We keep losing orders from contract sprayers who treat small, awkward fields where a tractor gets stuck and a knapsack takes all day. I want a battery spraying drone that one person can carry to the field in a pickup. It must lift 16 L of mix (call it 16 kg) and stay up for 12 minutes on one pack, at a mean draw of about 5 kW. Ready to fly with the pack in and the tank empty, it should weigh 24 kg. It should put out at least 3 L/min over a swath at least 3.5 m wide with the nozzles 2 m above the crop.

For the road it has to fold by hand, without tools, into 1.05 x 1.05 m of floor and 0.8 m of height, propellers included. Pack and tank must each swap without tools in under a minute. Use the pack our customers already own: 51.8 V, 20 Ah, 175 x 110 x 245 mm, 6 kg, standing upright with its lead out of the top. Its bottom 24 mm stands 2 mm proud of the case all round. Everything will be soaked in pesticide, covered in dust and hosed down each evening, so choose accordingly.

We'd build 500 a year. I'd like parts and assembly to stay under $2,800 a machine. We're a light metalwork and plastics shop with a single welder, so keep the welding small. We can't mould or lay up carbon fibre either; we can only cut and drill what we buy in.

## Design

## What 40 kg in the air asks for

24 kg plus 16 kg makes 40 kg, or 392 N. For control in gusts I want about twice that at full throttle, so each of four rotors must give 220 N (880 N in all). Two cases size the structure:

- **Full throttle:** 220 N at each rotor axis.
- **Hard landing:** 2 g on one skid, about 400 N on each of its two legs.

## Main choices

| Choice | Taken | Rejected, and why |
|---|---|---|
| Rotors | Four, 880 mm across | Six: two more arms with rotors add about 4.6 kg to a 24 kg machine, and two more drives to the price |
| Tank | Hung in a well between the rails | On top: 16 L over the same plan stands about 180 mm high, with its centre 90 mm above the rails; in the well it is about 70 mm below their top |
| Frame | Welded aluminium box tube | Bought carbon plates and clamps: dearer, and the leads would need separate ducts |
| Arm tube | Carbon, 40 x 1.5 mm | Aluminium of the same size: cheaper, but about 0.38 kg heavier over four arms |
| Arm lock | Screwed collar | Lever latch: it pulls on one side, but lift and landing bend the joint opposite ways |

The rotors stand 1,280 mm apart across and 1,210 mm lengthwise, leaving 330 mm between discs at the closest. The tank's middle is 19 mm ahead of the rotor centre, so trim changes little as it empties. The pack stands behind it. The price of four rotors is that the machine cannot stay level if one fails. So the flight controller holds it inside a boundary, no more than 5 m up and no faster than 7 m/s, and starts braking all rotors within 0.1 s when one fails. From full speed a rotor of about 0.0085 kg m² then takes some 0.35 s to stop, with 8.5 N m from its motor and its own drag. Thrust falls with speed squared, so this pushes no more than another 0.1 s at full throttle. In all, the other three can add 660 N / 25.9 kg x 0.2 s = 5 m/s. Thrown at 12 m/s from 5 m up, it lands at most 12 / 9.81 x √(12² + 2 x 9.81 x 5) = 19 m away; with 2.4 m flown in those 0.2 s, that makes about 21 m. Nobody may be inside the boundary or within 30 m of it, which leaves 9 m for wind and sliding. The stop is still to be tested, with the machine tied down. Larger rotors stop more slowly, so they need this sum done again.

## Rotors and blades

Thrust goes with speed squared: 220 N at 4,300 rpm gives 100 N at 2,900 rpm, which is hover at 40 kg. Peak torque is 8.5 N m. A 100 rpm/V motor makes 0.095 N m per ampere, so it draws 89 A. The controller gives 80 A continuously and 120 A peak, so full throttle is for seconds only. Direct drive needs no reducer. Two 6001 bearings carry the shaft.

The blades fold on 12 mm steel bushes. At full speed a blade of roughly 90 g, centred 185 mm out, pulls 0.09 x 0.185 x 450² = 3.4 kN. The bush is let 2 mm into hub and top bar and takes this in shear, so the M6 bolt only clamps. A disc spring presses with 570 N and keeps a stowed blade from flapping.

Bought carbon blades would be stiffer. I mould ours in glass-filled nylon for the price, with a thick eye: the mean stress beside the bore is 3,400 N / 222 mm² = 15 MPa. I estimate a peak of about 50 MPa at the bore's edge, still to be tested.

## Arms that fold and carry lift

The rear arm is the longer, with its rotor 495 mm from the socket's mouth. Just outside the hinge's cup, the tube sees 220 N x 413 mm = 91 N m over 1,680 mm³, or 54 MPa.

A flat tongue swings in a fork on a 6 mm pin. The collar slides over the split and screws onto the fork with a 4 mm pitch. It leaves the thread after two and a half turns. At the joint, 99 N m over about 44 mm puts some 2.3 kN on one side of the collar, so I want this piece tested first.

At the rail, the front socket sees 220 N x 598 mm = 132 N m. That is about 40 MPa with the tray's screw hole allowed for, against roughly 100 MPa for welded 6061. The arm also twists the rail with 108 N m, so plates are welded round the cable holes.

## Landing gear

The legs lean out 21° and set the skids 649 mm apart. At a socket's mouth a leg sees 400 N x 157 mm = 63 N m, or 80 MPa in 28 x 1.5 mm tube. Cross bars tie the legs together. Bolted tees keep most of the gear away from our one welder, and a bent leg can be changed in the field.

## Spray system

Eight 110° tips at 0.48 L/min give 3.84 L/min at 2 bar. Two 5 L/min pumps share that. Two tips hang from each motor pod, in the downwash. The lowest point of a tip is 136 mm above the ground.

The outer rear tips are 733 mm from the middle. Their fans lie across the arm, so each reaches 2 m x tan 55° x sin 28° = 1.34 m further sideways, making 4.1 m in all; the front tips, on arms at 35°, reach 4.7 m.

## Materials and processes at 500 a year

| Pieces | Material | Process, and what it asks |
|---|---|---|
| Rails, members, sockets | 6061-T6 tube | Sawn, drilled, jig-welded; straight cuts and mitres |
| Legs, skids, bars, braces | 6061-T6 tube | Sawn and drilled; only the cross bars are bent |
| Trays, cradle, brackets | 5052-H32 sheet | Laser and brake; one 1.5 mm gauge for all folded pieces |
| Fork, tongue, insert, guide sleeve | 6061-T6 | Turned, milled or drilled |
| Hub, top bar | 6061-T6 | Milled from flat bar |
| Pivot pin; blade bush | Stainless 420; 303 | Turned; the pin is hardened and ground |
| Motor mount, clamp cap | 6063-T6 | Extruded, sawn, machined |
| Tees, collar, pod covers, hangers, blades | PA6-GF30 | Moulded; draft and even walls |
| Covers | ASA | Vacuum formed; nose and tail lean 10° to leave the tool |
| Tank | HDPE, 4 mm | Rotationally moulded, handle included |
| Tank necks | HDPE | Turned, spin-welded |
| Caps | PP | Moulded, then threaded |
| Catches | Stainless 301 | Laser cut and formed |
| Distribution board | FR4, heavy copper | Etched, varnished |

Motors, controllers, pumps, avionics, nozzles, straps, carbon tubes and fittings are bought.

## Leads and hoses through a folding joint

The pack's plug on the right rail is the main isolator; there is no fuse in that path, since a blown one would drop the machine. Heavy leads run to the board under the rear cover, and each drive has its own plug there. The front leads pass through the rails.

In each hinge the leads bend round a 6.5 mm radius post. They lie wavy in the tube with 40 mm to spare, of which folding draws 33 mm. The fork's 23.5 mm bore passes a drive plug, so a finished pod can be withdrawn. Clear 8 mm hose runs under the arms, where a leak shows.

## Building and servicing it

1. Weld and coat the frame, then set the rivet nuts.
2. Fit cradle, pumps and trays, then electronics and landing gear.
3. Screw in the forks, hang the tubes and run the collars home.
4. Add pods and hangers built on the bench.
5. Drop in the tank, test for leaks, then fit covers and propellers.
6. Press in the pack and plug it in, then screw on the straps and buckle them.

A self-closing valve stays on the tank, above the ends of its feet, so a filled tank can be lifted out and set down.

The catches alone would not do in a roll-over. Each pair nominally holds 110 N, and the cradle's give may cut that to about 66 N for the pack, which weighs 59 N; a full tank weighs about 180 N. So one strap crosses the pack and two cross the tank, to hold twice those weights upside down, 120 N and 360 N. They are screwed to the rails' outer faces and buckled by hand on top. The pack's is pulled hardest, with 60 N / sin 32° = 113 N; each is bought for 400 N. Their polypropylene fibres take up almost no liquid, but the weave holds some spray and has to be rinsed.

## Check against the brief

| Target | Verdict |
|---|---|
| 16 L, 16 kg | Volume met: about 18 L up to the filler's lip. Lift has no margin for heat: hover at 41.9 kg takes 8.5 x 411 / 880 = 4.0 N m, each motor's whole continuous rating, so the larger rotors' motors need a higher one |
| 24 kg, tank empty | **Missed:** estimated 25.9 kg, to be weighed; thrust is still 2.1 times take-off weight. Shedding 1.9 kg needs dearer parts: would you take 25.9 kg, plus what larger rotors add? |
| 12 min at 5 kW | **Missed with a safe reserve:** it takes 1,000 of the pack's 1,036 Wh; keeping 15% back gives 10.6 min, less at the extra mass. Larger rotors must bring the mean draw down to 1,036 Wh x 0.85 / 0.2 h = 4.4 kW. Draw goes with mass to the power 1.5 over diameter, so they need at least 0.88 m x 5 / 4.4 x (41.9 / 40)^1.5 = 1.07 m; their motors have to be worked out |
| 3 L/min | Met: 3.84 L/min |
| 3.5 m swath | To be tested: at least 4.1 m by geometry, before downwash |
| Folded 1.05 x 1.05 x 0.8 m | **Missed with the larger rotors:** about 0.91 x 0.85 x 0.68 m with 880 mm blades, but 0.91 + 1.07 - 0.88 = 1.10 m long with 1.07 m ones parked the same way. They must park aslant, using the spare width; the room for that is still to be checked |
| Folds by hand, no tools | Met as drawn: the collars unscrew by hand, and a blade swings against about 0.7 N m |
| Pack and tank swap | No tools needed; the minute, buckles included, is to be tested |
| Customers' pack | Fit met: 2 mm free at each side, 1.7 mm front and back; the catches snap over the step of its base. Which plug has it, and does it give 350 A for seconds at full throttle? |
| Chemicals, dust, hosing | To be tested; HDPE, PP and FKM in tank and caps, skirts that drip outside the bays |
| $2,800 | Not costed; moulded blades and tees, sawn tube and formed covers serve it, but parts and assembly must be priced before release |
| Carried by one person | Not shown: 25.9 - 6 = 19.9 kg without the pack, plus what larger rotors add; grips have to be drawn and tried |
| Little welding | Not shown: 18 joints a frame, 9,000 a year; our welder's hours have to be worked out |

Weak spots, both open:

- Nothing on the machine holds a folded arm in transit. Each needs a strap or clip, which isn't in the model yet.
- Blade fatigue and bending under lift still need a spin test. It comes before any flight, behind a guard; if ours fail, dearer carbon blades replace them.

Open points, none of them settled in the model that follows:

- **Hold up release:** larger rotors and how they fold, proven blades and collars, a proven rotor stop, a hold for the folded arms, grips to carry the machine by, the tests and sums still open in the table, and your answers on mass and pack.

design.py (build123d, millimetres) builds the pieces and their assembly, and ends with product, the parts list, where each made piece names the folder of its shop programs. Its other words: bodies: what moves as one, the first standing still; joins: how the copies of a body hold; joints: a tree, each at 0 in the pose drawn; flexible: thin and springy; stops: copies that meet at the end of a range; cables: drawn only; order: each copy with the way it comes from, and how far; show: about six seconds of the product at work; carries: the load of its use; yearly: how many are made in a year; spec: the ratings, loads, sizes and flows of such a product; drives: what moves each axis; tools: tool points with their payload; balances: it walks, flies, swims or balances. Part 1 of 4:

FILE: design.py
"""Four-rotor crop sprayer, 16 L: x to its right, y forward, z up, the skids on the ground."""

import functools
import math

from build123d import *


# ---------------------------------------------------------------- layout
ARM_Z = 488  # axis of the arms and of the frame
MOTOR_X, MOTOR_Y = 640, 605
FRONT_ANGLE, REAR_ANGLE = 35, 28  # of the arms, from abeam
FRONT_REACH, REAR_REACH = 430, 495  # socket mouth to rotor axis
FRONT_FOLD, REAR_FOLD = 130, 117  # the fork stops a front arm, the front leg a rear arm
FRONT_PARKED = 124  # beside a folded rear arm
CLEAR = {3: 3.4, 4: 4.5, 5: 5.5, 6: 6.6}  # ISO 273 clearance holes
PITCH = {3: 0.5, 4: 0.7, 5: 0.8, 6: 1}
WIDE = 5  # for an M4 screw into the welded frame
# Blind rivet nuts with flat heads: hole, head, head's height, length under it, thread's length
RIVET_NUTS = {3: (5, 8, 0.8, 8.2, 3.7), 4: (6, 9, 0.8, 10, 4.5)}
STAND_M3, STAND_M4 = RIVET_NUTS[3][2], RIVET_NUTS[4][2]  # what is screwed on stands off the frame by their heads

# ---------------------------------------------------------------- welded frame
RAIL, RAIL_WALL, RAIL_X = 40, 2, 150
FRAME_TOP, FRAME_BOTTOM = ARM_Z + RAIL / 2, ARM_Z - RAIL / 2
TRAY_TOP = FRAME_BOTTOM - STAND_M4
RAIL_IN, RAIL_OUT = RAIL_X - RAIL / 2, RAIL_X + RAIL / 2
FRONT_SOCKET, REAR_SOCKET = 220, 105  # lengths
FRONT_TRAY_U, REAR_TRAY_U = -160, -70  # tray screw in a socket, from its mouth
MEMBER = 20  # width of the front and rear cross members
FRONT_MEMBER_Y, MID_MEMBER_Y, REAR_MEMBER_Y = 135, -107, -255
MEMBER_SCREWS = [(x, z) for x in (-97, 97) for z in (-10, 10)]
CABLE_HOLE, CABLE_HOLE_Y, GROMMET_LIP = 25, (197, -290), 2  # in the rails' inner walls
DOUBLER = 35  # a square of plate welded round each cable hole, where the rail is twisted by its arm
RAIL_SCREW_Z, SPARE_SCREW_U = 12, -82  # pairs of screws beside the mid member and on the front sockets
COVER_SCREW_Y, TRAY_SCREW_Y, HOSE_CLIP_Y = (168, -290), (186, -282), -20
DRAIN_Y = 40  # weep hole under each rail

# ---------------------------------------------------------------- landing gear: lengths along a leg from the rail
LEG_D, LEG_WALL, LEG_LEAN, LEG_Y = 28, 1.5, 21, (143, -213)
LEG_SOCKET_D, LEG_SOCKET_WALL, LEG_SOCKET_L, LEG_BOLT = 32, 1.8, 48, 32
SKID_D, SKID_L, SKID_Z = 20, 630, 14
FOOT_L, FOOT_END = 45, 4
BAR_D, BAR_DROP, BAR_KNEE, BAR_BEND = 16, 262, 58, 64  # cross bar: its tee on the leg, its knee from the leg's axis, bend radius
BRACE_X = 162
TEE_WALL, TEE_PLAY, TEE_PAD, SADDLE_LEG = 2.8, 0.3, 9, 6
TEE_BLEND, TEE_KNEE = 1.4, 2  # the radius of a tee's inside corners, and where its socket begins to narrow, over its floor
# Tees: tube that runs through, length on it, tube that ends in it, its reach, its bolt.
SKID_TEE, LEG_TEE, BRACE_TEE = (SKID_D, 50, LEG_D, 54, 36), (LEG_D, 34, BAR_D, 43, 31), (BAR_D, 26, BAR_D, 38, 26)

# ---------------------------------------------------------------- arm hinge: u from the socket's mouth, v toward the fold
PLUG, PLUG_L, PLUG_ROUND, FORK_BORE = RAIL - 2 * RAIL_WALL - 0.3, 38, 48, 23.5  # an XT90 plug passes the bore
PLUG_SCREWS, PLUG_TAP = [(u, v) for u in (-8, -31) for v in (-12.5, 12.5)], 9
LOCK_D, LOCK_ROOT, LOCK_PITCH, LOCK_L = 52, 49, 4, 12  # square thread, right hand
LOCK_BEVEL, NUT_BEVEL = 2, 1.7  # both threads are bevelled past their roots at both ends, so that no turn runs out in a fin
LOCK_GROOVE, NUT_GROOVE, NUT_PLAY, NUT_RELIEF = 2, 2.5, 0.4, 7  # the collar's thread is turned after moulding, with a run-out
BARREL_D, SPLIT_U = 48, 44
SLOT, SLOT_U = 18, 14.5
PIVOT_U, PIVOT_V, PIVOT_D, EAR_R, EAR_Z, EAR_CORNER = 37, 14.5, 6, 6.8, 14, 3.3
PIN_HEAD, PIN_HEAD_H, PIN_BEVEL, PIN_PLAY, PIN_TAP, PIN_LEAD_IN = 8, 1.8, 1, 0.04, 8, 0.3
PIVOT_BUSH_D, PIVOT_BUSH_L, PIVOT_FLANGE, PIVOT_FLANGE_T, FOLD_PLAY = 7, 8, 11, 0.5, 0.1  # two flanged bushes in the tongue
TONGUE, TONGUE_U, FLANGE = SLOT - 2 * PIVOT_FLANGE_T - FOLD_PLAY, 20.5, 6
POST_R, POST_GAP, POST_BACK = 6.5, 6.35, 35  # the round post about the pivot that the leads bend over, the gap beside it and the slant of its back
WINDOW_V, WINDOW_H, WINDOW_R = (-19.5, PIVOT_V - POST_R), 13, 5
RING_BORE, RING_CORD, RING_GROOVE = 45, 2, 2.5  # O-ring in the tongue's flange: the collar squeezes it a sixth, and can't shake loose
TUBE_D, TUBE_WALL = 40, 1.5
CUP_D, CUP_BORE, CUP_FLOOR, CUP_END, CUP_SCREW_U = 44, TUBE_D + 0.1, 48, 82, 70
CUP_SINK, SUNK_HEAD = 0.2, 6  # DIN 7991 M3 heads lie under the collar's way
INSERT_D, INSERT_BORE, INSERT_END, INSERT_RIM_D, INSERT_RIM = 36.8, 28, 86, 39.8, 1.5  # tapped ring, bonded into the tube up to its rim
TUBE_U = CUP_FLOOR + INSERT_RIM
SLEEVE_L, SLEEVE_BORE, SLEEVE_RAMP, SLEEVE_NOSE = 34, TUBE_D + 0.1, 6, 0.3  # its ramp lifts the collar off the tube
SLEEVE_GROOVE, SLEEVE_GROOVE_U, SLEEVE_SCREW_U = (1.1, 0.4), 100, 106
COLLAR_U, COLLAR_END, COLLAR_D, COLLAR_PLAY, COLLAR_RIBS, COLLAR_RIB = 1, 60, 57.5, 0.3, 12, 2
COLLAR_TRAVEL, LIP_BEVEL = 72, 0.5  # until it is clear of the folding fork
CLIP_W, CLIP_WALL, CLIP_HOSE_Z, CLIP_U = 8, 2.5, -29, -150  # from the rotor axis

# ---------------------------------------------------------------- motor pod: u from the rotor axis, z from the arm's
POD_U, POD_WALL, POD_GAP = (-62, 38), 3.5, 1  # the tube runs through the whole clamp
BOX_W, BOX_Z, BOX_WALL = 60, (20, 52), 2
DECK_D, DECK_T = 88, 3.5
LUG_W, LUG_T, CAP_LUG_T = 62, 8.5, 6
CLAMP_SCREWS = [(u, v) for u in (-50, 30) for v in (-26.5, 26.5)]
PORT_V, PORT_Z, PORT_D, PORT_R = 26, 36.5, 2.4, 3.4  # screw ports for the end covers
PAD_W, PAD_Z, HANGER_SCREW_U = 24, -26, 19.5
LEAD_WINDOW, LEAD_WINDOW_U, PHASE_HOLE, PHASE_U = 24, 12, 12, 30  # an XT90 plug passes the window in mount and tube
MOTOR_SCREWS = [(u, v) for u in (-14, 14) for v in (-36, 36)]
END_W, END_H, END_L, END_WALL = 44, 28, 16, 2
ESC, ESC_U, ESC_SCREWS = (70, 36, 19), -4, [(-56.5, -11), (-56.5, 11)]
LAMP_D, LAMP_NECK, LAMP_SPIGOT, LAMP_U = 50, 43, TUBE_D - 2 * TUBE_WALL - 0.2, (28, 55, 76)

# ---------------------------------------------------------------- motor: z from the pod's deck
MOTOR_D, MOTOR_H, MOTOR_FOOT, BELL_Z = 104, 42, 3, (11, 36)
STATOR_D, STATOR_H, STATOR_Z, SLOTS, MAGNETS = 96, 16, 15, 36, 42
SHAFT_D, BEARING_D, BEARING_W, BEARING_RING, BEARING_Z = 12, 28, 8, 17.1, (7, 25)  # 6001
TOWER_D, SPIGOT_H, SHAFT_WASHER, SEAT_PRESS, SEAT_STEP = 35, 4, (5.3, 15, 1.2), 0.02, 2
SHAFT_PLAY, SHAFT_BEVEL = 0.01, 0.5  # g5: the shaft slides through both inner rings, and its screw clamps them and their spacer against its shoulder
MOTOR_DRAIN, MOTOR_DRAIN_V = 5, 45  # what comes in by the bell's vents leaves the base by two holes beside the deck
PHASE_WIRE, PHASE_GRIP, PHASE_CIRCLE, PHASE_FLANGE, PHASE_SQUEEZE = 3.5, 0.3, 5.2, 1, 0.3  # the bush seals in its seat and round each phase lead, and keeps water out of pod and arm
SPACER_BORE, SPACER_D, SPACER_RIM, SPACER_PLAY = 12.2, 16, 3, 0.6  # its rim keeps it in line until the shaft comes

# ---------------------------------------------------------------- propeller: z from the bell's top
HUB_T, HUB_R, HUB_END_R, HUB_SCREW, BLADE_PIVOT = 11, 20, 13, 11.5, 36
BAR_T, BAR_W, BAR_END_R, BAR_BEVEL = 8, 14, 11, 2
ROOT_D, ROOT_T = 34, 11.5  # it bears the blade's pull of 3.4 kN at full speed
ROOT_CORE, ROOT_WALL, NECK_CORES, NECK_CORE_X = 2, 4.2, (-3.6, 3.1, 9.8), (24, 46, 66)  # grooves that keep the root's walls even: width, wall left, and where they run under the neck
BUSH_D, BUSH_BORE, BUSH_SEAT, BUSH_PLAY, BUSH_BEVEL = 12, 6.5, 2, 0.05, 0.3  # each blade's bush is let into hub and bar, and takes the shear off the bolt
SHIM_D, BLADE_SHIM, SPRING_SEAT = 26, 1.5, 0.5
DISC_D, DISC_BORE, DISC_T, DISC_H = 25, 12.2, 0.7, 1  # DIN 2093 C, pressed down from 1.6: 570 N, for a drag of about 0.7 N m
BLADE_SWING = 120  # until its neck meets a hub screw
# Rows: distance from the pivot, chord, middle of the chord, thickness, pitch angle
BLADE_ROWS = [(8, 27, 0, 10.6, 0), (24, 31, 0, 9.6, 3), (46, 44, -2, 7.4, 14), (75, 62, -4, 5.4, 19), (115, 70, -4, 4.4, 17), (170, 65, -2, 4, 13.5),
              (240, 55, 0, 3.5, 10.5), (310, 44, 2, 3, 8.5), (370, 32, 3, 2.4, 7.5), (404, 19, 1, 2, 7)]

# ---------------------------------------------------------------- hanger and nozzles: as the pod
NOZZLE_U = (-190, 105)
FOOTPLATE_L, FOOTPLATE_T = 54, 5
STEM_W, STEM_T, BRANCH_H, BRANCH_T, HANGER_WALL = 23, 18, 22, 15, 2.6  # cored from above and below
GUSSET_U, GUSSET_H = 24, 14
HANGER_BLEND, PRONG_BLEND, HANGER_BEVEL, TIP_SLIT = 1.5, 0.5, 1.6, 1.6  # the radii of its inside corners, the bevel of its edges, and the slit that lets a tip clamp its fitting
PRONGS, PRONG = [(-112, 14.2), (-182, 8.4)], (2.2, 7, 14)  # clips on the stem: height and gap; a prong's thickness, width and reach. They are straight, to leave the mould
CROTCH_Z, BRANCH_END_Z, TIP_Z, TIP_D = -203, -245, (-231, -270), 20
FITTING_D, FITTING_IN, FITTING_HEX = 14, 24, 11
FITTING_TOP = TIP_Z[0] - TIP_Z[1] + 3  # its release collar stands over the hanger's tip
SPLITTER_Z, SPLITTER_V, SPLITTER_LUG, SPLITTER_TAB, SPLITTER_AXIS, SPLITTER_DEEP = -150, 12, 24, 3, 7, 16
NOZZLE_L, NOZZLE_CAP_D, NOZZLE_CAP_H = 41, 33, 30
HOSE, SUCTION, CLIP_TAB, CLIP_DROP = 8, 12, 2.4, 12

# ---------------------------------------------------------------- covers: heights from the arm axis
COVER_WALL, COVER_DRAFT, COVER_HEM, COVER_EDGE, COVER_CORNER = 2, 3, -24, 7, 9
END_LEAN = 10  # nose and tail lean in, so that their sunk panels leave the forming tool
COVER_PLAY, TAIL_PLAY, TRAY_PLAY = 1.5, 0.2, 2  # round rails and sockets; over the rear tray's flange; round the trays, inside the skirts
SEAL_W, SEAL_T = 6, 2.2  # foam tape where a cover's wall crosses a rail
NOSE_Y, TAIL_Y = 365, -420
FRONT_PLAN = [(132, 171), (153, 150), (178, 144), (178, 188), (224, 254), (181, 315), (100, NOSE_Y)]
REAR_PLAN = [(52, -274), (72, -267), (178, -267), (178, -328), (129, TAIL_Y)]
# Roof rows: y, crown height, half width and height of the hump's edge, the same of the scoop's foot, height of the rim.
FRONT_ROOF = [(130, 104, 128, 99, 172, 62, 42), (200, 99, 124, 92, 170, 59, 38), (280, 80, 114, 72, 162, 50, 31), (370, 44, 98, 39, 150, 30, 22)]
REAR_ROOF = [(-425, 46, 106, 33, 138, 27, 14), (-380, 68, 104, 54, 138, 43, 18), (-320, 83, 100, 72, 134, 52, 24), (-255, 88, 96, 81, 130, 54, 28)]
ROOF_HALF = 236
PANEL_DEEP, PANEL_SIDE, PANEL_BROW = 2.5, 6, 15  # sunk panel in nose and tail; its brow is bevelled to leave the tool
NOSE_PANEL, TAIL_PANEL = (68, 54, 55), (110, 42, 56)  # half width, height over the hem at its sides and in the middle
END_SCREW_X, END_SCREW_H, STATUS_D, COVER_WASHER = 52, 22, 12, 1

# ---------------------------------------------------------------- tank: origin on the rails' top, in its middle
TANK_Y, TANK_WALL, TANK_EDGE, TANK_ROOT, WELL_ROOT = 19, 4, 8, 3, 1.5
# Rows: height, half width, half length, corner chamfer.
TANK_SHOULDER = [(0, 172, 141, 42), (58, 176, 145, 42), (97, 128, 122, 26)]
TANK_WELL = [(-268, 110, 86, 20), (20, 122, 99, 22)]
BAND, BAND_HIGH, BAND_SLOPE = 30, 5, 14  # the raised band down each face of the well
HANDLE_OUTLINE = [(-92, 70), (160, 50), (122, 176), (-62, 176)]
HANDLE_EYE = [(-54, 90), (108, 90), (98, 148), (-44, 148)]
HANDLE_THICK = 38
NECK_AT, NECK_TILT, NECK_D, NECK_BORE, NECK_H, STUB_L = (-135, 0, 116), 38, 96, 84, 15, 57  # its mouth; the necks are turned and welded on
SUMP_D, SUMP_BORE, SUMP_H, NECK_PITCH = 48, 36, 15, 2  # M96 x 2 and M48 x 2
CAP_WALL, CAP_GRIP, CAP_RIB, FILLER_RIBS, SUMP_RIBS = 2.4, 13, 3.4, 14, 10
GASKET, GASKET_SQUEEZE, SIEVE_RIM = 2.5, 0.7, 1.5  # sponge, soft enough for a hand to seat the cap
VENT_D, VENT_BOSS, OUTLET_R, OUTLET_BOSS = 8, 1, 9.5, 5
TANK_FOOT, TANK_FOOT_H, TANK_FEET = 22, 34, [(x, y) for x in (-82, 82) for y in (-60, 60)]
COUPLING_H, COUPLING_NOSE, COUPLING_DEEP, COUPLING_BORE = 6, 9, 11, 6.5  # the outlet's valve stays 4 above the feet
LEVEL_D, LEVEL_SEAT, LEVEL_H, LEVEL_X = 16, 22, 32, -66  # float switch, the hole for its seal, its height over the floor, and its place beside the band, out of the catch's way
G14, G18, G14_L = (13.16, 1.337), (9.73, 0.907), 7  # ISO 228 pipe threads; each fitting seals by an O-ring under its hexagon
PUSH_IN = {HOSE: (15, 18.5), SUCTION: (21, 23)}  # push-in fittings: body, and how deep the hose goes
ELBOW_H, ELBOW_L, TEE_H, TEE_L = 17.5, 30, 15.5, 23.5

# ---------------------------------------------------------------- battery and cradle
BATTERY, BATTERY_Y, BATTERY_Z, BATTERY_PLAY = (175, 110, 245), -186, 315, 2
PACK_BASE, PACK_STEP, PACK_BEVEL, LEDGE_PAD = 24, 2, 4, (150, 20, 2)  # the base stands out from the case by a step
CRADLE_Z = BATTERY_Z - LEDGE_PAD[2]
SHEET, BEND_R, BEND_K = 1.52, 1.6, 0.43
CRADLE_HALF, CRADLE_LEDGE, CRADLE_SCREW_X, CRADLE_SCREW_Z = 105, 26, 99, (328, 450)
CRADLE_BAR, CRADLE_RUNG_Z, CRADLE_LIP, CRADLE_FLARE = 34, 352, 13, 30  # the sides' lips guide the pack in
MAIN_PLUG, MAIN_X, MAIN_Y, MAIN_SCREWS = (18, 38), 183, -160, [(y, z) for y in (-28, 28) for z in (-11, 11)]
MAIN_FLANGE, MAIN_DEEP, PLUG_GRIP = 2.5, 54, 0.06
CONDUIT_D, CONDUIT_R, CONDUIT_RISE, CONDUIT_X = 21, 38, 55, 72
MAIN_RUN, BRACKET_Y, BRACKET_SCREWS = (124, -278, 418), -236, [(141, -248), (159, -248)]  # the main leads' corner behind the cradle, and the bracket that holds them off it

# ---------------------------------------------------------------- leaf catches, two for the pack and two for the tank: each holds about 55 N
LEAF, LEAF_R, LEAF_HOLD, LEAF_TIP = 0.76, 3.1, 50, 10  # thickness, bend radius, and the slant and length of the flank that holds
# Rows: width, foot, fold at its end, arm, and the screws in the foot.
PACK_CATCH, TANK_CATCH = (20, 25, -10, 32, [(6, 0), (16, 0)]), (40, 18, 79, 46, [(7, -13), (7, 13)])
CATCH_SET, CATCH_BACK, CATCH_ROOM = 2, 10, 0.5  # a free leaf's nose stands further in; the tank's catches are screwed on behind the members' faces; room over the nose

# ---------------------------------------------------------------- straps: two over the tank, clear of its cap, and one over the pack, behind its power key
STRAP, STRAP_Y, STRAP_X, STRAP_SCREW_Z, STRAP_END = 1.5, (95, -57, -232), RAIL_OUT + STAND_M4, 10, -18  # thickness; places; the rails' outer faces; screws, from the arm axis; lower ends, from the frame's top
TANK_STRAP, PACK_STRAP, BUCKLE = 25, 15, (30, 8, 8)  # widths; half a buckle's length, what it is wider than its strap, and its height

# ---------------------------------------------------------------- pumps, sensors and electronics
PLATE, PUMP_X, PUMP_Z, PUMP_D, PUMP_H, PUMP_HEAD, PUMP_STAND = 3.04, 86, 328, 60, 128, 44, 38
PUMP_SCREWS, PORT_H, PUMP_BOLT_R = [(x, z) for x in (-35, 35) for z in (58, 104)], 18, 33
METER_Z, METER_SCREW_X, METER_STAND, METER_TOP, METER_BARB = 272, 24, 20, 26, 46
RADAR, RADAR_X, RADAR_DROP, RADAR_BOLT, RADAR_SCREW = (58, 16, 54), 92, 20, 37, 16
CAMERA, CAMERA_Y, CAMERA_SCREW = (104, 30, 30), 326, 14
AERIAL_X, AERIAL_Y = 76, 330
FLIGHT, FLIGHT_Y, FLIGHT_PORTS, FOAM = (70, 48, 22), 258, 7, 3
MODULE, MODULE_X, MODULE_Y = (52, 36, 15), 52, 204  # power module and bus hub
RECEIVER, RECEIVER_AT = (42, 54, 14), (-62, 284)
GPS_D, GPS_H, GPS_Y, MAST_Y, MAST_H, MAST_W = 54, 14, 272, 306, 58, 44
FLANGE_HALF, FLANGE_H, TRAY_BREAK = 59, 33, 0.3  # of the trays, behind the covers' panels; their rims are broken on both sides, which is not drawn
BOARD, BOARD_CORNER, BOARD_Y, STANDOFF = (140, 84, 2), 4, -324, 10
BOARD_SCREWS = [(x, y) for x in (-64, 64) for y in (-36, 36)]
XT90, XT90_PITCH, XT90_PIN, XT30, XT30_PITCH, XT30_PIN = (10.4, 21, 14), 10.9, 4.8, (5.2, 10.2, 8), 5, 1.8  # Amass XT90 and XT30 plugs
DRIVE_PORTS = [(50, 22), (-50, 22), (-38, -8), (38, -8)]  # front right, front left, rear left, rear right
AUX_PORTS, TRUNK_PORT, LAMP_PORT = [(27, 32), (-27, 32), (9, 32)], (-9, 30), (-9, 13)  # right pump, left pump, power module
SIGNAL_BESIDE, HEADER_H = 11, 6  # each drive's signal header, inboard of its power socket
MAIN_PADS, MAIN_PAD_HOLE, MAIN_WIRE = [(-7, -14), (7, -14)], 6.5, 8


# ================================================================ shared shapes
LOW = (Align.CENTER, Align.CENTER, Align.MIN)
HIGH = (Align.CENTER, Align.CENTER, Align.MAX)
ONWARD = (Align.MIN, Align.CENTER, Align.CENTER)
X, Y, Z = Vector(1, 0, 0), Vector(0, 1, 0), Vector(0, 0, 1)


def sin(degrees):
    return math.sin(math.radians(degrees))


def cos(degrees):
    return math.cos(math.radians(degrees))


def tan(degrees):
    return math.tan(math.radians(degrees))


def facing(point, way):
    """A place whose z axis points that way."""
    return Plane(Vector(point), z_dir=Vector(way)).location


def inset(points, by):
    """An anticlockwise polygon with every side moved inward."""
    moved = []
    for a, b, c in zip(points[-1:] + points[:-1], points, points[1:] + points[:1]):
        n1, n2 = (Vector(p[1] - q[1], q[0] - p[0]).normalized() for p, q in ((a, b), (b, c)))
        corner = Vector(b) + (n1 + n2) * (by / (1 + n1.dot(n2)))
        moved.append((corner.X, corner.Y))
    return moved


def rounded(points, radius, by=0.0):
    """The face of an anticlockwise polygon with round corners, offset inward."""
    corners = inset(points, by)
    face = Face(Wire.make_polygon(corners))
    for a, b, c in zip(corners[-1:] + corners[:-1], corners, corners[1:] + corners[:1]):
        convex = (Vector(b) - Vector(a)).cross(Vector(c) - Vector(b)).Z > 0
        face = face.fillet_2d(radius - by if convex else radius + by, [face.vertices().sort_by_distance(b)[0]])
    return face


def both_sides(half):
    """The anticlockwise outline whose right half is given."""
    whole = half + [(-x, y) for x, y in reversed(half)]
    return whole if half[0][1] < half[-1][1] else whole[::-1]


def turned(profile, axis=Axis.Z):
    """The solid of a profile of (radius, length) points, about z or x."""
    points = [(r, 0, h) if axis == Axis.Z else (h, r, 0) for r, h in profile]
    return Solid.revolve(Face(Wire.make_polygon(points)), 360, axis)


def rod(start, way, d, length, end_d=None):
    """A cylinder or cone from a point."""
    base = Plane(Vector(start), z_dir=Vector(way))
    return Solid.make_cone(d / 2, end_d / 2, length, base) if end_d else Solid.make_cylinder(d / 2, length, base)


def hole(at, along, d, depth):
    return {"at": tuple(at), "along": tuple(along), "d": d, "depth": depth}


def tapped(at, along, d, depth):
    return {**hole(at, along, d, depth), "tap": d}


def drills(holes):
    """What a list of holes takes away."""
    return [rod(Vector(h["at"]) - Vector(h["along"]) * 0.5, h["along"], h["d"], h["depth"] + 0.5) for h in holes]


def cross_hole(centre, along, tube_d, d=CLEAR[4]):
    """A hole through both walls of a round tube."""
    return hole(Vector(centre) - along * (tube_d / 2), along, d, tube_d + 2)


class Bend:
    """A flange on the left of the line from start to end in a flat blank; a positive angle folds it up."""

    def __init__(self, start, end, angle):
        self.start, self.end, self.angle = start, end, angle
        self.allowance = allowance(angle)


def allowance(angle):
    return math.radians(abs(angle)) * (BEND_R + BEND_K * SHEET)


def setback(angle):
    """From a bend's outer corner back to the middle of its allowance."""
    return (BEND_R + SHEET) * tan(abs(angle) / 2) - allowance(angle) / 2


def folded(blank, bends):
    """A sheet piece: the blank's underside stays on z = 0."""
    base, flanges = blank, []
    for bend in bends:
        line = Vector(bend.end) - Vector(bend.start)
        local = Plane(bend.start, x_dir=line, z_dir=Z).location
        beyond = lambda y: local * Pos(-1, y) * Rectangle(line.length + 2, 300, align=(Align.MIN, Align.MIN), mode=Mode.PRIVATE)
        half, up = bend.allowance / 2, bend.angle > 0
        axis = Axis((0, -half, SHEET + BEND_R if up else -BEND_R), X if up else -X).located(local)
        edge = local * Face(Wire.make_polygon([(0, -half, 0), (line.length, -half, 0), (line.length, -half, SHEET), (0, -half, SHEET)]))
        leg = Solid.extrude((blank & beyond(half)).faces()[0], Z * SHEET).translate(Plane(local).y_dir * -bend.allowance)
        flanges += [Solid.revolve(edge, abs(bend.angle), axis), leg.rotate(axis, abs(bend.angle))]
        base = base - beyond(-half)
    with BuildPart() as piece:
        extrude(base.faces()[0], SHEET, dir=Z)
        if flanges:
            add(flanges)
    return piece.part


# ================================================================ welded frame
def arm_line(front, x):
    """The y of a right arm's axis at x."""
    return MOTOR_Y - (MOTOR_X - x) * tan(FRONT_ANGLE) if front else (MOTOR_X - x) * tan(REAR_ANGLE) - MOTOR_Y


RAIL_ENDS = (arm_line(False, RAIL_X) + RAIL / 2 / cos(REAR_ANGLE), arm_line(True, RAIL_X) - RAIL / 2 / cos(FRONT_ANGLE))


def box_tube(start, end, width, holes, mitres=(0, 0)):
    """A frame tube along x, mitred in plan."""
    with BuildPart() as tube:
        with BuildSketch():
            Polygon(*[(x + tan(m) * y, y) for x, m, y in ((start, mitres[0], -width / 2), (end, mitres[1], -width / 2), (end, mitres[1], width / 2), (start, mitres[0], width / 2))], align=None)
        extrude(amount=RAIL / 2, both=True)
        with Locations(((start + end) / 2, 0)):
            Box(end - start + 2 * RAIL, width - 2 * RAIL_WALL, RAIL - 2 * RAIL_WALL, mode=Mode.SUBTRACT)
        add(drills(holes), mode=Mode.SUBTRACT)
    return tube.part


def nut_seat(at, along, d):
    """The hole for a rivet nut in a frame tube's wall."""
    return hole(at, along, RIVET_NUTS[d][0], RAIL_WALL + 2)


def rail_holes(side):
    """A rail lies along x; its y points to the machine's left."""
    out, wall = Y * -side, RAIL_WALL + 2
    screws = [(HOSE_CLIP_Y, 0, 4)] + [(y, STRAP_SCREW_Z, 4) for y in STRAP_Y] + [(y, 0, 3) for y in COVER_SCREW_Y] + [(MID_MEMBER_Y, s * RAIL_SCREW_Z, 3) for s in (-1, 1)] + [(MAIN_Y + y, z, 3) for y, z in MAIN_SCREWS if side > 0]
    return [*[hole(X * y - out * (RAIL / 2), out, CABLE_HOLE, wall) for y in CABLE_HOLE_Y],
            *[nut_seat(Vector(y, 0, z) + out * (RAIL / 2), -out, d) for y, z, d in screws],
            *[nut_seat((y, 0, -RAIL / 2), Z, 4) for y in TRAY_SCREW_Y], *[nut_seat((y, RAIL_X - x, -RAIL / 2), Z, 3) for x, y in BRACKET_SCREWS if side > 0],
            hole((DRAIN_Y, 0, -RAIL / 2), Z, CLEAR[4], wall)]


def rail_mitres(side):
    return REAR_ANGLE * side, -FRONT_ANGLE * side


def make_right_rail():
    return box_tube(*RAIL_ENDS, RAIL, rail_holes(1), rail_mitres(1))


def make_left_rail():
    return box_tube(*RAIL_ENDS, RAIL, rail_holes(-1), rail_mitres(-1))


def member_holes(width):
    """The front and mid members' y points away from the tank, the rear one's toward it."""
    return [*[nut_seat((x, width / 2, z), -Y, 4) for x, z in MEMBER_SCREWS], *[nut_seat((x, CATCH_BACK - width / 2, -RAIL / 2), Z, 3) for _, x in TANK_CATCH[4]],
            hole((0, 0, -RAIL / 2), Z, CLEAR[4], RAIL_WALL + 2)]


def make_cross_member():
    return box_tube(-RAIL_IN, RAIL_IN, MEMBER, member_holes(MEMBER))


def make_mid_member():
    return box_tube(-RAIL_IN, RAIL_IN, RAIL, member_holes(RAIL))


def socket_holes(tray_u):
    return [hole((u, v, up * RAIL / 2), Z * -up, CLEAR[4], RAIL_WALL + 2) for up in (1, -1) for u, v in PLUG_SCREWS] + [nut_seat((tray_u, 0, -RAIL / 2), Z, 4)]


SPARE_SCREWS = [(SPARE_SCREW_U, v, RAIL / 2) for _, v in PLUG_SCREWS[:2]]
FRONT_SOCKET_HOLES = socket_holes(FRONT_TRAY_U) + [nut_seat(at, -Z, 4) for at in SPARE_SCREWS]


def make_front_socket():
    return box_tube(-FRONT_SOCKET, 0, RAIL, FRONT_SOCKET_HOLES)


def make_rear_socket():
    return box_tube(-REAR_SOCKET, 0, RAIL, socket_holes(REAR_TRAY_U))


def doubler_outline():
    with BuildSketch() as outline:
        RectangleRounded(DOUBLER, DOUBLER, 4)
        Circle(CABLE_HOLE / 2, mode=Mode.SUBTRACT)
    return outline.sketch


def make_rail_doubler():
    with BuildPart() as doubler:
        extrude(doubler_outline(), PLATE, dir=Z)
    return doubler.part


# ================================================================ landing gear
LEG_SPAN = (FRAME_BOTTOM - SKID_Z) / cos(LEG_LEAN)  # rail to the skid's axis
LEG_PITCH, LEG_MIDDLE = LEG_Y[0] - LEG_Y[1], sum(LEG_Y) / 2
BAR_KNEE_X = RAIL_X + BAR_DROP * sin(LEG_LEAN) - BAR_KNEE * cos(LEG_LEAN)
BAR_Z = FRAME_BOTTOM - BAR_DROP * cos(LEG_LEAN) - BAR_KNEE * sin(LEG_LEAN)
BAR_END = Vector(cos(LEG_LEAN), 0, sin(LEG_LEAN))  # the way a cross bar's right end points


def tee_floor(tee):
    """The floor of a tee's socket, from the axis of the tube that runs through."""
    return tee[0] / 2 + TEE_PLAY / 2 + TEE_WALL


LEG_L = LEG_SPAN - tee_floor(SKID_TEE) - TEE_KNEE + TEE_PLAY  # a leg stands on the taper of its socket; the bars end on their floors' blends
BRACE_L = LEG_PITCH - 2 * (tee_floor(BRACE_TEE) + TEE_BLEND - TEE_PLAY)
LEG_SOCKET_HOLES = [cross_hole((0, 0, -LEG_BOLT), X, LEG_SOCKET_D)]
LEG_HOLES = [cross_hole((0, 0, -LEG_BOLT), X, LEG_D), cross_hole((0, 0, -BAR_DROP), Y, LEG_D), cross_hole((0, 0, SKID_TEE[4] - LEG_SPAN), X, LEG_D)]
SKID_HOLES = [cross_hole((0, 0, s * LEG_PITCH / 2), X, SKID_D) for s in (-1, 1)]
BRACE_HOLES = [cross_hole((0, 0, s * (LEG_PITCH / 2 - BRACE_TEE[4])), X, BAR_D) for s in (-1, 1)]
BAR_BOLT = X * BAR_KNEE_X + BAR_END * (BAR_KNEE - LEG_TEE[4])
BAR_HOLES = [h for s in (-1, 1) for h in (cross_hole((s * BAR_BOLT.X, 0, BAR_BOLT.Z), Y, BAR_D), cross_hole((s * BRACE_X, 0, 0), Z, BAR_D), cross_hole((RADAR_X + s * RADAR_BOLT, 0, 0), Y, BAR_D))]


def round_tube(d, wall, start, end, holes=(), mitre=0):
    """A tube along z; its upper end may be mitred."""
    with BuildPart() as tube:
        with BuildSketch(Plane.XY.offset(start)):
            Circle(d / 2)
            Circle(d / 2 - wall, mode=Mode.SUBTRACT)
        extrude(amount=end - start + (d if mitre else 0))
        if mitre:
            split(bisect_by=Plane((0, 0, end), z_dir=(sin(mitre), 0, cos(mitre))), keep=Keep.BOTTOM)
        if holes:
            add(drills(holes), mode=Mode.SUBTRACT)
    return tube.part


def make_leg_socket():
    return round_tube(LEG_SOCKET_D, LEG_SOCKET_WALL, -LEG_SOCKET_L, 0, LEG_SOCKET_HOLES, LEG_LEAN)


def make_leg():
    return round_tube(LEG_D, LEG_WALL, -LEG_L, 0, LEG_HOLES, LEG_LEAN)


def make_skid():
    return round_tube(SKID_D, LEG_WALL, -SKID_L / 2, SKID_L / 2, SKID_HOLES)


def make_side_brace():
    return round_tube(BAR_D, LEG_WALL, -BRACE_L / 2, BRACE_L / 2, BRACE_HOLES)


BAR_TIP = X * BAR_KNEE_X + BAR_END * (BAR_KNEE - tee_floor(LEG_TEE) - TEE_BLEND + TEE_PLAY)


def make_cross_bar():
    with BuildPart() as bar:
        with BuildLine() as path:
            FilletPolyline(BAR_TIP, (BAR_KNEE_X, 0, 0), (-BAR_KNEE_X, 0, 0), (-BAR_TIP.X, 0, BAR_TIP.Z), radius=BAR_BEND)
        with BuildSketch(Plane(BAR_TIP, z_dir=BAR_END)):
            Circle(BAR_D / 2)
            Circle(BAR_D / 2 - LEG_WALL, mode=Mode.SUBTRACT)
        sweep(path=path.wires()[0])
        add(drills(BAR_HOLES), mode=Mode.SUBTRACT)
    return bar.part


def tee_seat(d):
    """The height of the bolt pads over the axis of a tube of that size."""
    return d / 2 + TEE_PLAY / 2 + TEE_WALL + (1.2 if d == LEG_D else 0.4)


def tee_bores(sizes, saddle):
    """The two halves of the bore that runs through, open toward -x in a saddle, and the blind one, whose floor follows the wall of the first."""
    run, length, stub, reach, _ = sizes
    bore, floor = run + TEE_PLAY, tee_floor(sizes)
    mouth = bore + length * tan(0.6)
    runs = [rod((0, 0, 0), way, bore, length / 2, mouth) for way in (Y, -Y)]
    if saddle:
        slot = lambda y, d: Wire.make_polygon([(0, y, -d / 2), (0, y, d / 2), (-SADDLE_LEG, y, d / 2), (-SADDLE_LEG, y, -d / 2)])
        runs = [half + Solid.make_loft([slot(0, bore), slot(s * length / 2, mouth)], ruled=True) for half, s in zip(runs, (1, -1))]
    seat, knee = (stub + TEE_PLAY) / 2, floor + TEE_KNEE
    with BuildPart() as socket:
        add(turned([(0, 1), (min(floor - 1.5 - TEE_WALL, seat - 0.5), 1), (seat, knee), (seat + (reach - knee) * tan(0.6), reach), (0, reach)], Axis.X))
        Cylinder(floor, 2 * length, rotation=(90, 0, 180), mode=Mode.SUBTRACT)
        fillet(socket.faces().filter_by(GeomType.CYLINDER).edges(), TEE_BLEND)
    return [*runs, socket.part]


def tee(sizes, saddle=False):
    """A tube runs through along y and one ends in it along x; the bolts lie along z. A saddle is open toward -x."""
    run, length, stub, reach, bolt = sizes
    run_d, stub_d, floor = run + TEE_PLAY + 2 * TEE_WALL, stub + TEE_PLAY + 2 * TEE_WALL, tee_floor(sizes)
    with BuildPart() as body:
        Cylinder(run_d / 2, length, rotation=(90, 0, 180))
        add(turned([(0, 0), (min(run_d - 3, stub_d) / 2, 0), (stub_d / 2, floor + TEE_KNEE), (stub_d / 2, reach), (0, reach)], Axis.X))
        fillet(body.edges(Select.NEW), TEE_BLEND)
        for x, d in ((0, run), (bolt, stub)):
            add([rod((x, 0, 0), way, TEE_PAD + 2, tee_seat(d), TEE_PAD) for way in (Z, -Z)])
        if saddle:
            split(bisect_by=Plane.YZ.offset(-SADDLE_LEG))
        add(tee_bores(sizes, saddle), mode=Mode.SUBTRACT)
        with Locations((0, 0), (bolt, 0)):
            Hole(CLEAR[4] / 2)
    return body.part


def make_skid_tee():
    return tee(SKID_TEE)


def make_leg_tee():
    return tee(LEG_TEE)


def make_brace_saddle():
    return tee(BRACE_TEE, saddle=True)


def make_foot_sleeve():
    with BuildPart() as sleeve:
        with Locations((0, 0, FOOT_END)):
            Cylinder(SKID_Z, FOOT_L, align=HIGH)
        fillet(sleeve.edges().filter_by(GeomType.CIRCLE), 2.5)
        Cylinder(SKID_D / 2 - 0.5, FOOT_L, align=HIGH, mode=Mode.SUBTRACT)
    return sleeve.part


# ================================================================ sheet pieces
CRADLE_IN_X, CRADLE_IN_Y = BATTERY[0] / 2 + BATTERY_PLAY, (MID_MEMBER_Y - RAIL / 2 - REAR_MEMBER_Y - MEMBER / 2) / 2 - STAND_M4 - SHEET


def catch_corners(sizes):
    """The corners of a leaf catch's middle line, in x and z: foot, arm and holding flank."""
    _, foot, fold, arm, _ = sizes
    start, flank = Vector(0, 0, LEAF / 2), LEAF_HOLD + (90 if fold > 0 else 0)
    root = start + X * foot
    nose = root + Vector(cos(fold), 0, sin(fold)) * arm
    return start, root, nose, nose + Vector(cos(flank), 0, sin(flank)) * LEAF_TIP


def leaf_catch(sizes):
    """Its foot lies on z = 0."""
    corners = catch_corners(sizes)
    with BuildPart() as catch:
        with BuildLine() as middle:
            FilletPolyline(*corners, radius=LEAF_R + LEAF / 2)
        with BuildSketch(Plane(corners[0], x_dir=Y, z_dir=X)):
            Rectangle(sizes[0], LEAF)
        sweep(path=middle.wires()[0])
        add(drills([hole((x, y, 0), Z, CLEAR[3], 2 * LEAF) for x, y in sizes[4]]), mode=Mode.SUBTRACT)
    return catch.part


def make_pack_catch():
    return leaf_catch(PACK_CATCH)


def make_tank_catch():
    return leaf_catch(TANK_CATCH)


# The pack's catches hang outside the cradle's walls and reach through a slot; their flanks bear on the step of its base.
PACK_NOSE, PACK_REACH = catch_corners(PACK_CATCH)[2], SHEET + CRADLE_IN_Y - BATTERY[1] / 2
PACK_CATCH_H = LEDGE_PAD[2] + PACK_BASE + PACK_NOSE.X + (LEAF / 2 / cos(LEAF_HOLD) - PACK_NOSE.Z - PACK_REACH) / tan(LEAF_HOLD)
CATCH_STUDS = [(y, PACK_CATCH_H - x) for x, y in PACK_CATCH[4]]


def cradle_wall_flat():
    """Seen from inside the cradle: y is the height over the ledge, which folds in under the battery."""
    top, line, rung = FRAME_TOP - 2 - CRADLE_Z, setback(90) - SHEET, CRADLE_RUNG_Z - CRADLE_Z
    ledge, window, foot = CRADLE_IN_X - 4, CRADLE_IN_X - 10 - CRADLE_BAR / 2, line + 3
    with BuildSketch() as blank:
        Polygon(*both_sides([(ledge, line - CRADLE_LEDGE), (ledge, foot), (CRADLE_HALF, foot), (CRADLE_HALF, top)]), align=None)
        fillet(blank.vertices().filter_by(lambda v: abs(v.Y - foot) > 1 or abs(v.X) > ledge + 1), 3)
        for low, high in ((10, rung - 4), (rung + 4, FRAME_BOTTOM - CRADLE_Z - 6)):
            with Locations((0, (low + high) / 2)), GridLocations(window + CRADLE_BAR, 0, 2, 1):
                RectangleRounded(window, high - low, 4, mode=Mode.SUBTRACT)
        with Locations((0, PACK_CATCH_H - PACK_CATCH[1] + 1)):
            RectangleRounded(PACK_CATCH[0] + 3, PACK_CATCH[3] + LEAF_TIP + 2, 1, align=(Align.CENTER, Align.MAX), mode=Mode.SUBTRACT)
        with Locations(CATCH_STUDS):
            Circle(3 / 2, mode=Mode.SUBTRACT)
        with Locations([(x, ARM_Z + z - CRADLE_Z) for x, z in MEMBER_SCREWS]):
            Circle(WIDE / 2, mode=Mode.SUBTRACT)
        with Locations([(s * CRADLE_SCREW_X, z - CRADLE_Z) for s in (-1, 1) for z in CRADLE_SCREW_Z]):
            Circle(CLEAR[3] / 2, mode=Mode.SUBTRACT)
    return blank.sketch, [Bend((ledge, line), (-ledge, line), 90)]


def cradle_side_flat():
    """Seen from outside the cradle: both flanges and the lip fold out."""
    low, high, rung = 4, FRAME_BOTTOM - CRADLE_Z - 6, CRADLE_RUNG_Z - CRADLE_Z
    line, lip = CRADLE_IN_Y - setback(90), CRADLE_IN_Y - 8
    flat = lambda x: line + x - CRADLE_IN_X - setback(90)
    with BuildSketch() as blank:
        with Locations((0, (low + high) / 2)):
            RectangleRounded(2 * flat(CRADLE_HALF), high - low, 3)
        with Locations((0, high)):
            RectangleRounded(2 * lip, 2 * (CRADLE_LIP + 3), 3)
        for bottom, top in ((low + 10, rung - 4), (rung + 4, high - CRADLE_LIP - 4)):
            with Locations((0, (bottom + top) / 2)):
                RectangleRounded(2 * CRADLE_IN_Y - 40, top - bottom, 4, mode=Mode.SUBTRACT)
        with Locations([(s * flat(CRADLE_SCREW_X), z - CRADLE_Z) for s in (-1, 1) for z in CRADLE_SCREW_Z]):
            Circle(CLEAR[3] / 2, mode=Mode.SUBTRACT)
    return blank.sketch, [Bend((line, high), (line, low), 90), Bend((-line, low), (-line, high), 90), Bend((-lip, high + 3), (lip, high + 3), CRADLE_FLARE)]


def panel(front, by=0.0):
    """The plane of a cover's sunk panel, or one parallel to it inside: origin at the hem, y up the panel, z outward."""
    way, end = (1, NOSE_Y) if front else (-1, TAIL_Y)
    face = Plane((0, end, COVER_HEM), x_dir=(-way, 0, 0), z_dir=(0, way * cos(END_LEAN), sin(END_LEAN)))
    return face.offset(-PANEL_DEEP - by)


def tray_screws(front):
    angle, reach, u = (FRONT_ANGLE, FRONT_REACH, FRONT_TRAY_U) if front else (REAR_ANGLE, REAR_REACH, REAR_TRAY_U)
    x = MOTOR_X + (u - reach) * cos(angle)
    return [(s * px, py) for s in (1, -1) for px, py in ((RAIL_X, TRAY_SCREW_Y[not front]), (x, arm_line(front, x)))]


CLINCH_HOLE, GROMMET_HOLE = 4.2, 30
LOOM_Y = 194  # where the leads pass down through the front tray
MAIN_LEAD_Y = BOARD_Y + MAIN_PADS[0][1]


def plan_corners(front, by):
    """The right half of a cover's plan, moved inward."""
    plan = FRONT_PLAN if front else REAR_PLAN
    corners = inset(both_sides(plan), by)
    return corners[:len(plan)] if front else corners[:-len(plan) - 1:-1]


def tray_flat(front):
    """A bay's floor, with a flange behind the cover's panel. It lies wholly inside the cover, whose skirt drips clear of it."""
    way, inside, angle = 1 if front else -1, panel(front, COVER_WALL + (0 if front else TAIL_PLAY)), 90 + END_LEAN
    rise = (TRAY_TOP - ARM_Z - SHEET - inside.origin.Z) / cos(END_LEAN)
    line = inside.from_local_coords((0, rise)).Y - way * setback(angle)
    flat = lambda h: line + way * (h - rise - setback(angle))
    edge = line - way * 4
    *half, (x0, y0), (x1, y1) = plan_corners(front, COVER_WALL + TRAY_PLAY)
    half += [(x0, y0), (x0 + (x1 - x0) * (edge - y0) / (y1 - y0), edge)]
    if front:
        half[:3] = [(half[2][0], half[0][1])]
        holes = [(0, LOOM_Y, GROMMET_HOLE), *[(s * x, y, d) for s in (-1, 1) for x, y, d in ((CAMERA_SCREW, CAMERA_Y, CLEAR[3]), (AERIAL_X, AERIAL_Y, CLEAR[6]))]]
    else:
        holes = [(0, MAIN_LEAD_Y, GROMMET_HOLE), (0, flat(END_SCREW_H), STATUS_D - 2), *[(x, BOARD_Y + y, CLEAR[3]) for x, y in BOARD_SCREWS]]
    holes += [(x, y, WIDE) for x, y in tray_screws(front)] + [(s * END_SCREW_X, flat(END_SCREW_H), CLINCH_HOLE) for s in (-1, 1)]
    with BuildSketch() as blank:
        Polygon(*both_sides(half + [(FLANGE_HALF, edge), (FLANGE_HALF, flat(FLANGE_H))]), align=None)
        fillet(blank.vertices().filter_by(lambda v: abs(abs(v.X) - FLANGE_HALF) + abs(v.Y - edge) > 1), 4)
        for x, y, d in holes:
            with Locations((x, y)):
                Circle(d / 2, mode=Mode.SUBTRACT)
    return blank.sketch, [Bend((-way * FLANGE_HALF, line), (way * FLANGE_HALF, line), angle)]


def mast_flat():
    """The satellite antenna's stand: its web stays flat, with y the height over the tray."""
    low, high = setback(90), MAST_H - setback(90)
    foot, shelf = low - (CAMERA_Y - MAST_Y - setback(90)), high + MAST_Y - GPS_Y + GPS_D / 2 - 4
    with BuildSketch() as blank:
        with Locations((0, (foot - 8 + shelf) / 2)):
            RectangleRounded(MAST_W, shelf - foot + 8, 5)
        with Locations((0, MAST_H / 2)):
            RectangleRounded(MAST_W - 20, MAST_H - 26, 5, mode=Mode.SUBTRACT)
        with Locations((-CAMERA_SCREW, foot), (CAMERA_SCREW, foot)):
            Circle(CLEAR[3] / 2, mode=Mode.SUBTRACT)
    return blank.sketch, [Bend((MAST_W / 2, low), (-MAST_W / 2, low), 90), Bend((-MAST_W / 2, high), (MAST_W / 2, high), -90)]


def radar_plate_flat():
    """y is the height over the cross bar's axis."""
    with BuildSketch() as blank:
        add(rounded(both_sides([(RADAR_SCREW + 8, -RADAR_DROP - 8), (RADAR_BOLT + 8, -8), (RADAR_BOLT + 8, 8)]), 4))
        with GridLocations(2 * RADAR_BOLT, 0, 2, 1):
            Circle(CLEAR[4] / 2, mode=Mode.SUBTRACT)
        with Locations((-RADAR_SCREW, -RADAR_DROP), (RADAR_SCREW, -RADAR_DROP)):
            Circle(CLEAR[3] / 2, mode=Mode.SUBTRACT)
    return blank.sketch, []


def lead_bracket_flat():
    """Its web stays flat, with the main leads' grip at the origin; its foot folds back under the right rail."""
    line, (inner, outer) = FRAME_BOTTOM - STAND_M3 - MAIN_RUN[2] - setback(90), (RAIL_X - MAIN_RUN[0] + s * 16 for s in (-1, 1))
    screws, half = [(x - MAIN_RUN[0], line + BRACKET_Y - y - setback(90)) for x, y in BRACKET_SCREWS], GROMMET_HOLE / 2 + 4
    with BuildSketch() as blank:
        add(rounded([(-half, -half), (half, -half), (outer, half), (outer, screws[0][1] + 7), (inner, screws[0][1] + 7), (inner, line - 10), (-half, half)], 4))
        Circle(GROMMET_HOLE / 2, mode=Mode.SUBTRACT)
        with Locations(screws):
            Circle(CLEAR[3] / 2, mode=Mode.SUBTRACT)
    return blank.sketch, [Bend((inner, line), (outer, line), 90)]


PUMP_PLATE_HOLES = [(s * PUMP_X + x, PUMP_Z + z - ARM_Z) for s in (1, -1) for x, z in PUMP_SCREWS] + [(s * METER_SCREW_X, METER_Z - ARM_Z) for s in (1, -1)]


def pump_plate_flat():
    """y is the height over the frame's axis; a tongue reaches down to the flow meter."""
    low, meter, wide = PUMP_Z + PUMP_SCREWS[0][1] - ARM_Z - 9, METER_Z - ARM_Z, PUMP_X + PUMP_SCREWS[-1][0] + 8
    with BuildSketch() as blank:
        add(rounded(both_sides([(METER_SCREW_X + 8, meter - 9), (METER_SCREW_X + 8, meter + 9), (12, meter + 26), (12, low), (wide, low), (wide, -45), (106, -22), (106, RAIL / 2 - 2)]), 5))
        for x, y, w, h in ((0, -62, 78, 66), (PUMP_X, -76, 50, 46), (-PUMP_X, -76, 50, 46), (0, -2, 160, 20)):
            with Locations((x, y)):
                RectangleRounded(w, h, 6, mode=Mode.SUBTRACT)
        with Locations(MEMBER_SCREWS + PUMP_PLATE_HOLES):
            Circle(CLEAR[4] / 2, mode=Mode.SUBTRACT)
    return blank.sketch, []


def make_cradle_wall():
    return folded(*cradle_wall_flat())


def make_cradle_side():
    return folded(*cradle_side_flat())


def make_front_tray():
    return folded(*tray_flat(True))


def make_rear_tray():
    return folded(*tray_flat(False))


def make_antenna_mast():
    return folded(*mast_flat())


def make_radar_plate():
    return folded(*radar_plate_flat())


def make_lead_bracket():
    return folded(*lead_bracket_flat())


def make_ledge_pad():
    with BuildPart() as pad:
        Box(*LEDGE_PAD, align=LOW)
    return pad.part


def make_pump_plate():
    with BuildPart() as plate:
        extrude(pump_plate_flat()[0], PLATE, dir=Z)
    return plate.part


# ================================================================ arm hinge
PIVOT = Vector(PIVOT_U, PIVOT_V)
STOP_V = math.sqrt(BARREL_D ** 2 - SLOT ** 2) / 2 - PIVOT_V  # the flange's rim at the ears, beyond the pivot

def fork_profile():
    r, lock = BARREL_D / 2, LOCK_D / 2
    return [(FORK_BORE / 2, -PLUG_L), (PLUG_ROUND / 2 - 1, -PLUG_L), (PLUG_ROUND / 2, 1 - PLUG_L), (PLUG_ROUND / 2, 0), (lock, LOCK_BEVEL), (lock, LOCK_L - LOCK_BEVEL), (r, LOCK_L),
            (r, SPLIT_U - 0.5), (r - 0.5, SPLIT_U), (FORK_BORE / 2, SPLIT_U)]


def lock_grooves(inner, outer, width, start):
    """The turns of a square groove about x, between two diameters."""
    section = Face(Wire.make_polygon([(d / 2, 0, s * width / 2) for d, s in ((inner, -1), (outer, -1), (outer, 1), (inner, 1))]))
    turn = Solid.sweep(section, Edge.make_helix(LOCK_PITCH, LOCK_PITCH, (inner + outer) / 4), is_frenet=True)
    return [Rot(0, 90, 0) * Pos(0, 0, start + k * LOCK_PITCH) * turn for k in range(-1, 4)]


def ear_relief():
    """What the tongue's flange sweeps as the arm folds; its last side is the stop."""
    out, side = Vector(cos(FRONT_FOLD), sin(FRONT_FOLD)), Vector(-sin(FRONT_FOLD), cos(FRONT_FOLD))
    corner, far = PIVOT + out * EAR_R + side * STOP_V, BARREL_D
    with BuildSketch() as relief:
        with BuildLine():
            CenterArc(PIVOT, EAR_R, 0, FRONT_FOLD)
            Polyline(PIVOT + out * EAR_R, corner, corner + out * 20, (PIVOT_U, far), (SPLIT_U + 20, far), (SPLIT_U + 20, PIVOT_V - 8), (SPLIT_U + 0.2, PIVOT_V - 8), PIVOT + X * EAR_R)
        make_face()
        with Locations(corner + (out - side) * (EAR_CORNER * 0.7)):
            Circle(EAR_CORNER)
    return relief.sketch


def ear_seat():
    """The flat under the pivot's heads."""
    with BuildSketch() as seat:
        with Locations(PIVOT + Vector(-PIN_HEAD - 8, -PIN_HEAD / 2 - 1)):
            RectangleRounded(BARREL_D, BARREL_D, EAR_CORNER, align=(Align.MIN, Align.MIN))
    return seat.sketch


def make_hinge_fork():
    with BuildPart() as fork:
        add(turned(fork_profile(), Axis.X))
        for groove in lock_grooves(LOCK_ROOT, LOCK_D + 2, LOCK_GROOVE, -LOCK_PITCH / 2):
            add(groove, mode=Mode.SUBTRACT)
        with BuildSketch(Plane.YZ):
            Circle(LOCK_D)
            Rectangle(PLUG, PLUG, mode=Mode.SUBTRACT)
        extrude(amount=-PLUG_L, mode=Mode.SUBTRACT)
        with Locations((SLOT_U, 0, 0)):
            Box(SPLIT_U, LOCK_D, SLOT, align=ONWARD, mode=Mode.SUBTRACT)
        extrude(ear_relief(), LOCK_D, both=True, mode=Mode.SUBTRACT)
        for up in (Z, -Z):
            extrude(Pos(up * EAR_Z) * ear_seat(), LOCK_D, dir=up, mode=Mode.SUBTRACT)
            add(drills([hole(Vector(u, v) + up * (PLUG / 2), -up, 4, PLUG_TAP + 2) for u, v in PLUG_SCREWS]), mode=Mode.SUBTRACT)
            add(rod(PIVOT + up * EAR_Z, -up, PIVOT_D + 2 * PIN_LEAD_IN, 1, PIVOT_D + 2 * PIN_LEAD_IN - 2), mode=Mode.SUBTRACT)
        with Locations(PIVOT):
            Hole(PIVOT_D / 2)
    return fork.part


def radial_holes(across, d, depth, u=CUP_SCREW_U, sides=(Z, Y, -Z, -Y)):
    """Holes toward the arm's axis, at the tube's screws."""
    return [hole(X * u + out * (across / 2), -out, d, depth) for out in sides]


TONGUE_SCREWS, INSERT_TAPS = radial_holes(CUP_D, CLEAR[3], 4), [{**h, "tap": 3} for h in radial_holes(INSERT_D, 3, 6.5)]
SLEEVE_SCREWS = radial_holes(CUP_D, CLEAR[3], 4, SLEEVE_SCREW_U, (Y, -Y))
COUNTERSINK, RING_U = SUNK_HEAD + 2 * CUP_SINK, SPLIT_U + FLANGE / 2
POST_LEAVES = PIVOT + Vector(-sin(POST_BACK), cos(POST_BACK)) * POST_R


def countersunk(holes):
    return drills(holes) + [rod(h["at"], h["along"], COUNTERSINK, (COUNTERSINK - 3) / 2, 3) for h in holes]


def tongue_profile():
    r, cup, bore, (near, far) = BARREL_D / 2, CUP_D / 2, CUP_BORE / 2, (RING_U + s * RING_GROOVE / 2 for s in (-1, 1))
    return [(0, TONGUE_U), (r - 0.5, TONGUE_U), (r, TONGUE_U + 0.5), (r, near), (RING_BORE / 2, near), (RING_BORE / 2, far), (r, far), (r, SPLIT_U + FLANGE),
            (cup, SPLIT_U + FLANGE), (cup, CUP_END - 0.4), (cup - 0.4, CUP_END), (bore + 0.5, CUP_END), (bore, CUP_END - 0.5), (bore, CUP_FLOOR), (0, CUP_FLOOR)]


def post_relief():
    """What is cut from the nose on the folding side, so that the leads meet a round post there and no edge."""
    near, far = PIVOT - Y * POST_R, PIVOT - Y * (POST_R + POST_GAP)
    back = POST_LEAVES + Vector(cos(POST_BACK), sin(POST_BACK)) * 10
    with BuildSketch() as relief:
        with BuildLine():
            ThreePointArc(far, (near + far) / 2 + X * (POST_GAP / 2), near)
            ThreePointArc(near, PIVOT - X * POST_R, POST_LEAVES)
            Polyline(POST_LEAVES, back, (0, back.Y), (0, far.Y), far)
        make_face()
    return relief.sketch


def make_hinge_tongue():
    with BuildPart() as tongue:
        add(turned(tongue_profile(), Axis.X))
        with Locations([(SPLIT_U, 0, s * (TONGUE + BARREL_D) / 2) for s in (-1, 1)]):
            Box(SPLIT_U, LOCK_D, BARREL_D, align=(Align.MAX, Align.CENTER, Align.CENTER), mode=Mode.SUBTRACT)
        with BuildSketch(Plane.YZ):
            with Locations((sum(WINDOW_V) / 2, 0)):
                RectangleRounded(WINDOW_V[1] - WINDOW_V[0], WINDOW_H, WINDOW_R)
        extrude(amount=CUP_FLOOR, mode=Mode.SUBTRACT)
        extrude(post_relief(), TONGUE, both=True, mode=Mode.SUBTRACT)
        with Locations(PIVOT):
            Hole(PIVOT_BUSH_D / 2)
        add(countersunk(TONGUE_SCREWS), mode=Mode.SUBTRACT)
    return tongue.part


def make_pivot_bush():
    """z = 0 is under its flange."""
    bore, r, flange, end = PIVOT_D / 2, PIVOT_BUSH_D / 2 + 0.02, PIVOT_FLANGE / 2, PIVOT_FLANGE_T - PIVOT_BUSH_L
    with BuildPart() as bush:
        add(turned([(bore, end), (r - 0.2, end), (r, end + 0.5), (r, 0), (flange, 0), (flange - 0.3, PIVOT_FLANGE_T), (bore + 0.3, PIVOT_FLANGE_T), (bore, PIVOT_FLANGE_T - 0.3)]))
    return bush.part


def make_collar_ring():
    with BuildPart() as seal:
        Torus((RING_BORE + RING_CORD) / 2, RING_CORD / 2)
    return seal.part


def make_tube_insert():
    end, r, bore, rim = INSERT_END, INSERT_D / 2, INSERT_BORE / 2, INSERT_RIM_D / 2
    with BuildPart() as insert:
        add(turned([(bore, CUP_FLOOR), (rim, CUP_FLOOR), (rim, TUBE_U), (r, TUBE_U), (r, end - 0.6), (r - 0.6, end), (bore + 0.6, end), (bore, end - 0.6)], Axis.X))
        add(drills(INSERT_TAPS), mode=Mode.SUBTRACT)
    return insert.part


PIN_L = 2 * EAR_Z + 0.1
NUT_CREST, NUT_ROOT = LOCK_ROOT + NUT_PLAY - 0.2, LOCK_D + NUT_PLAY
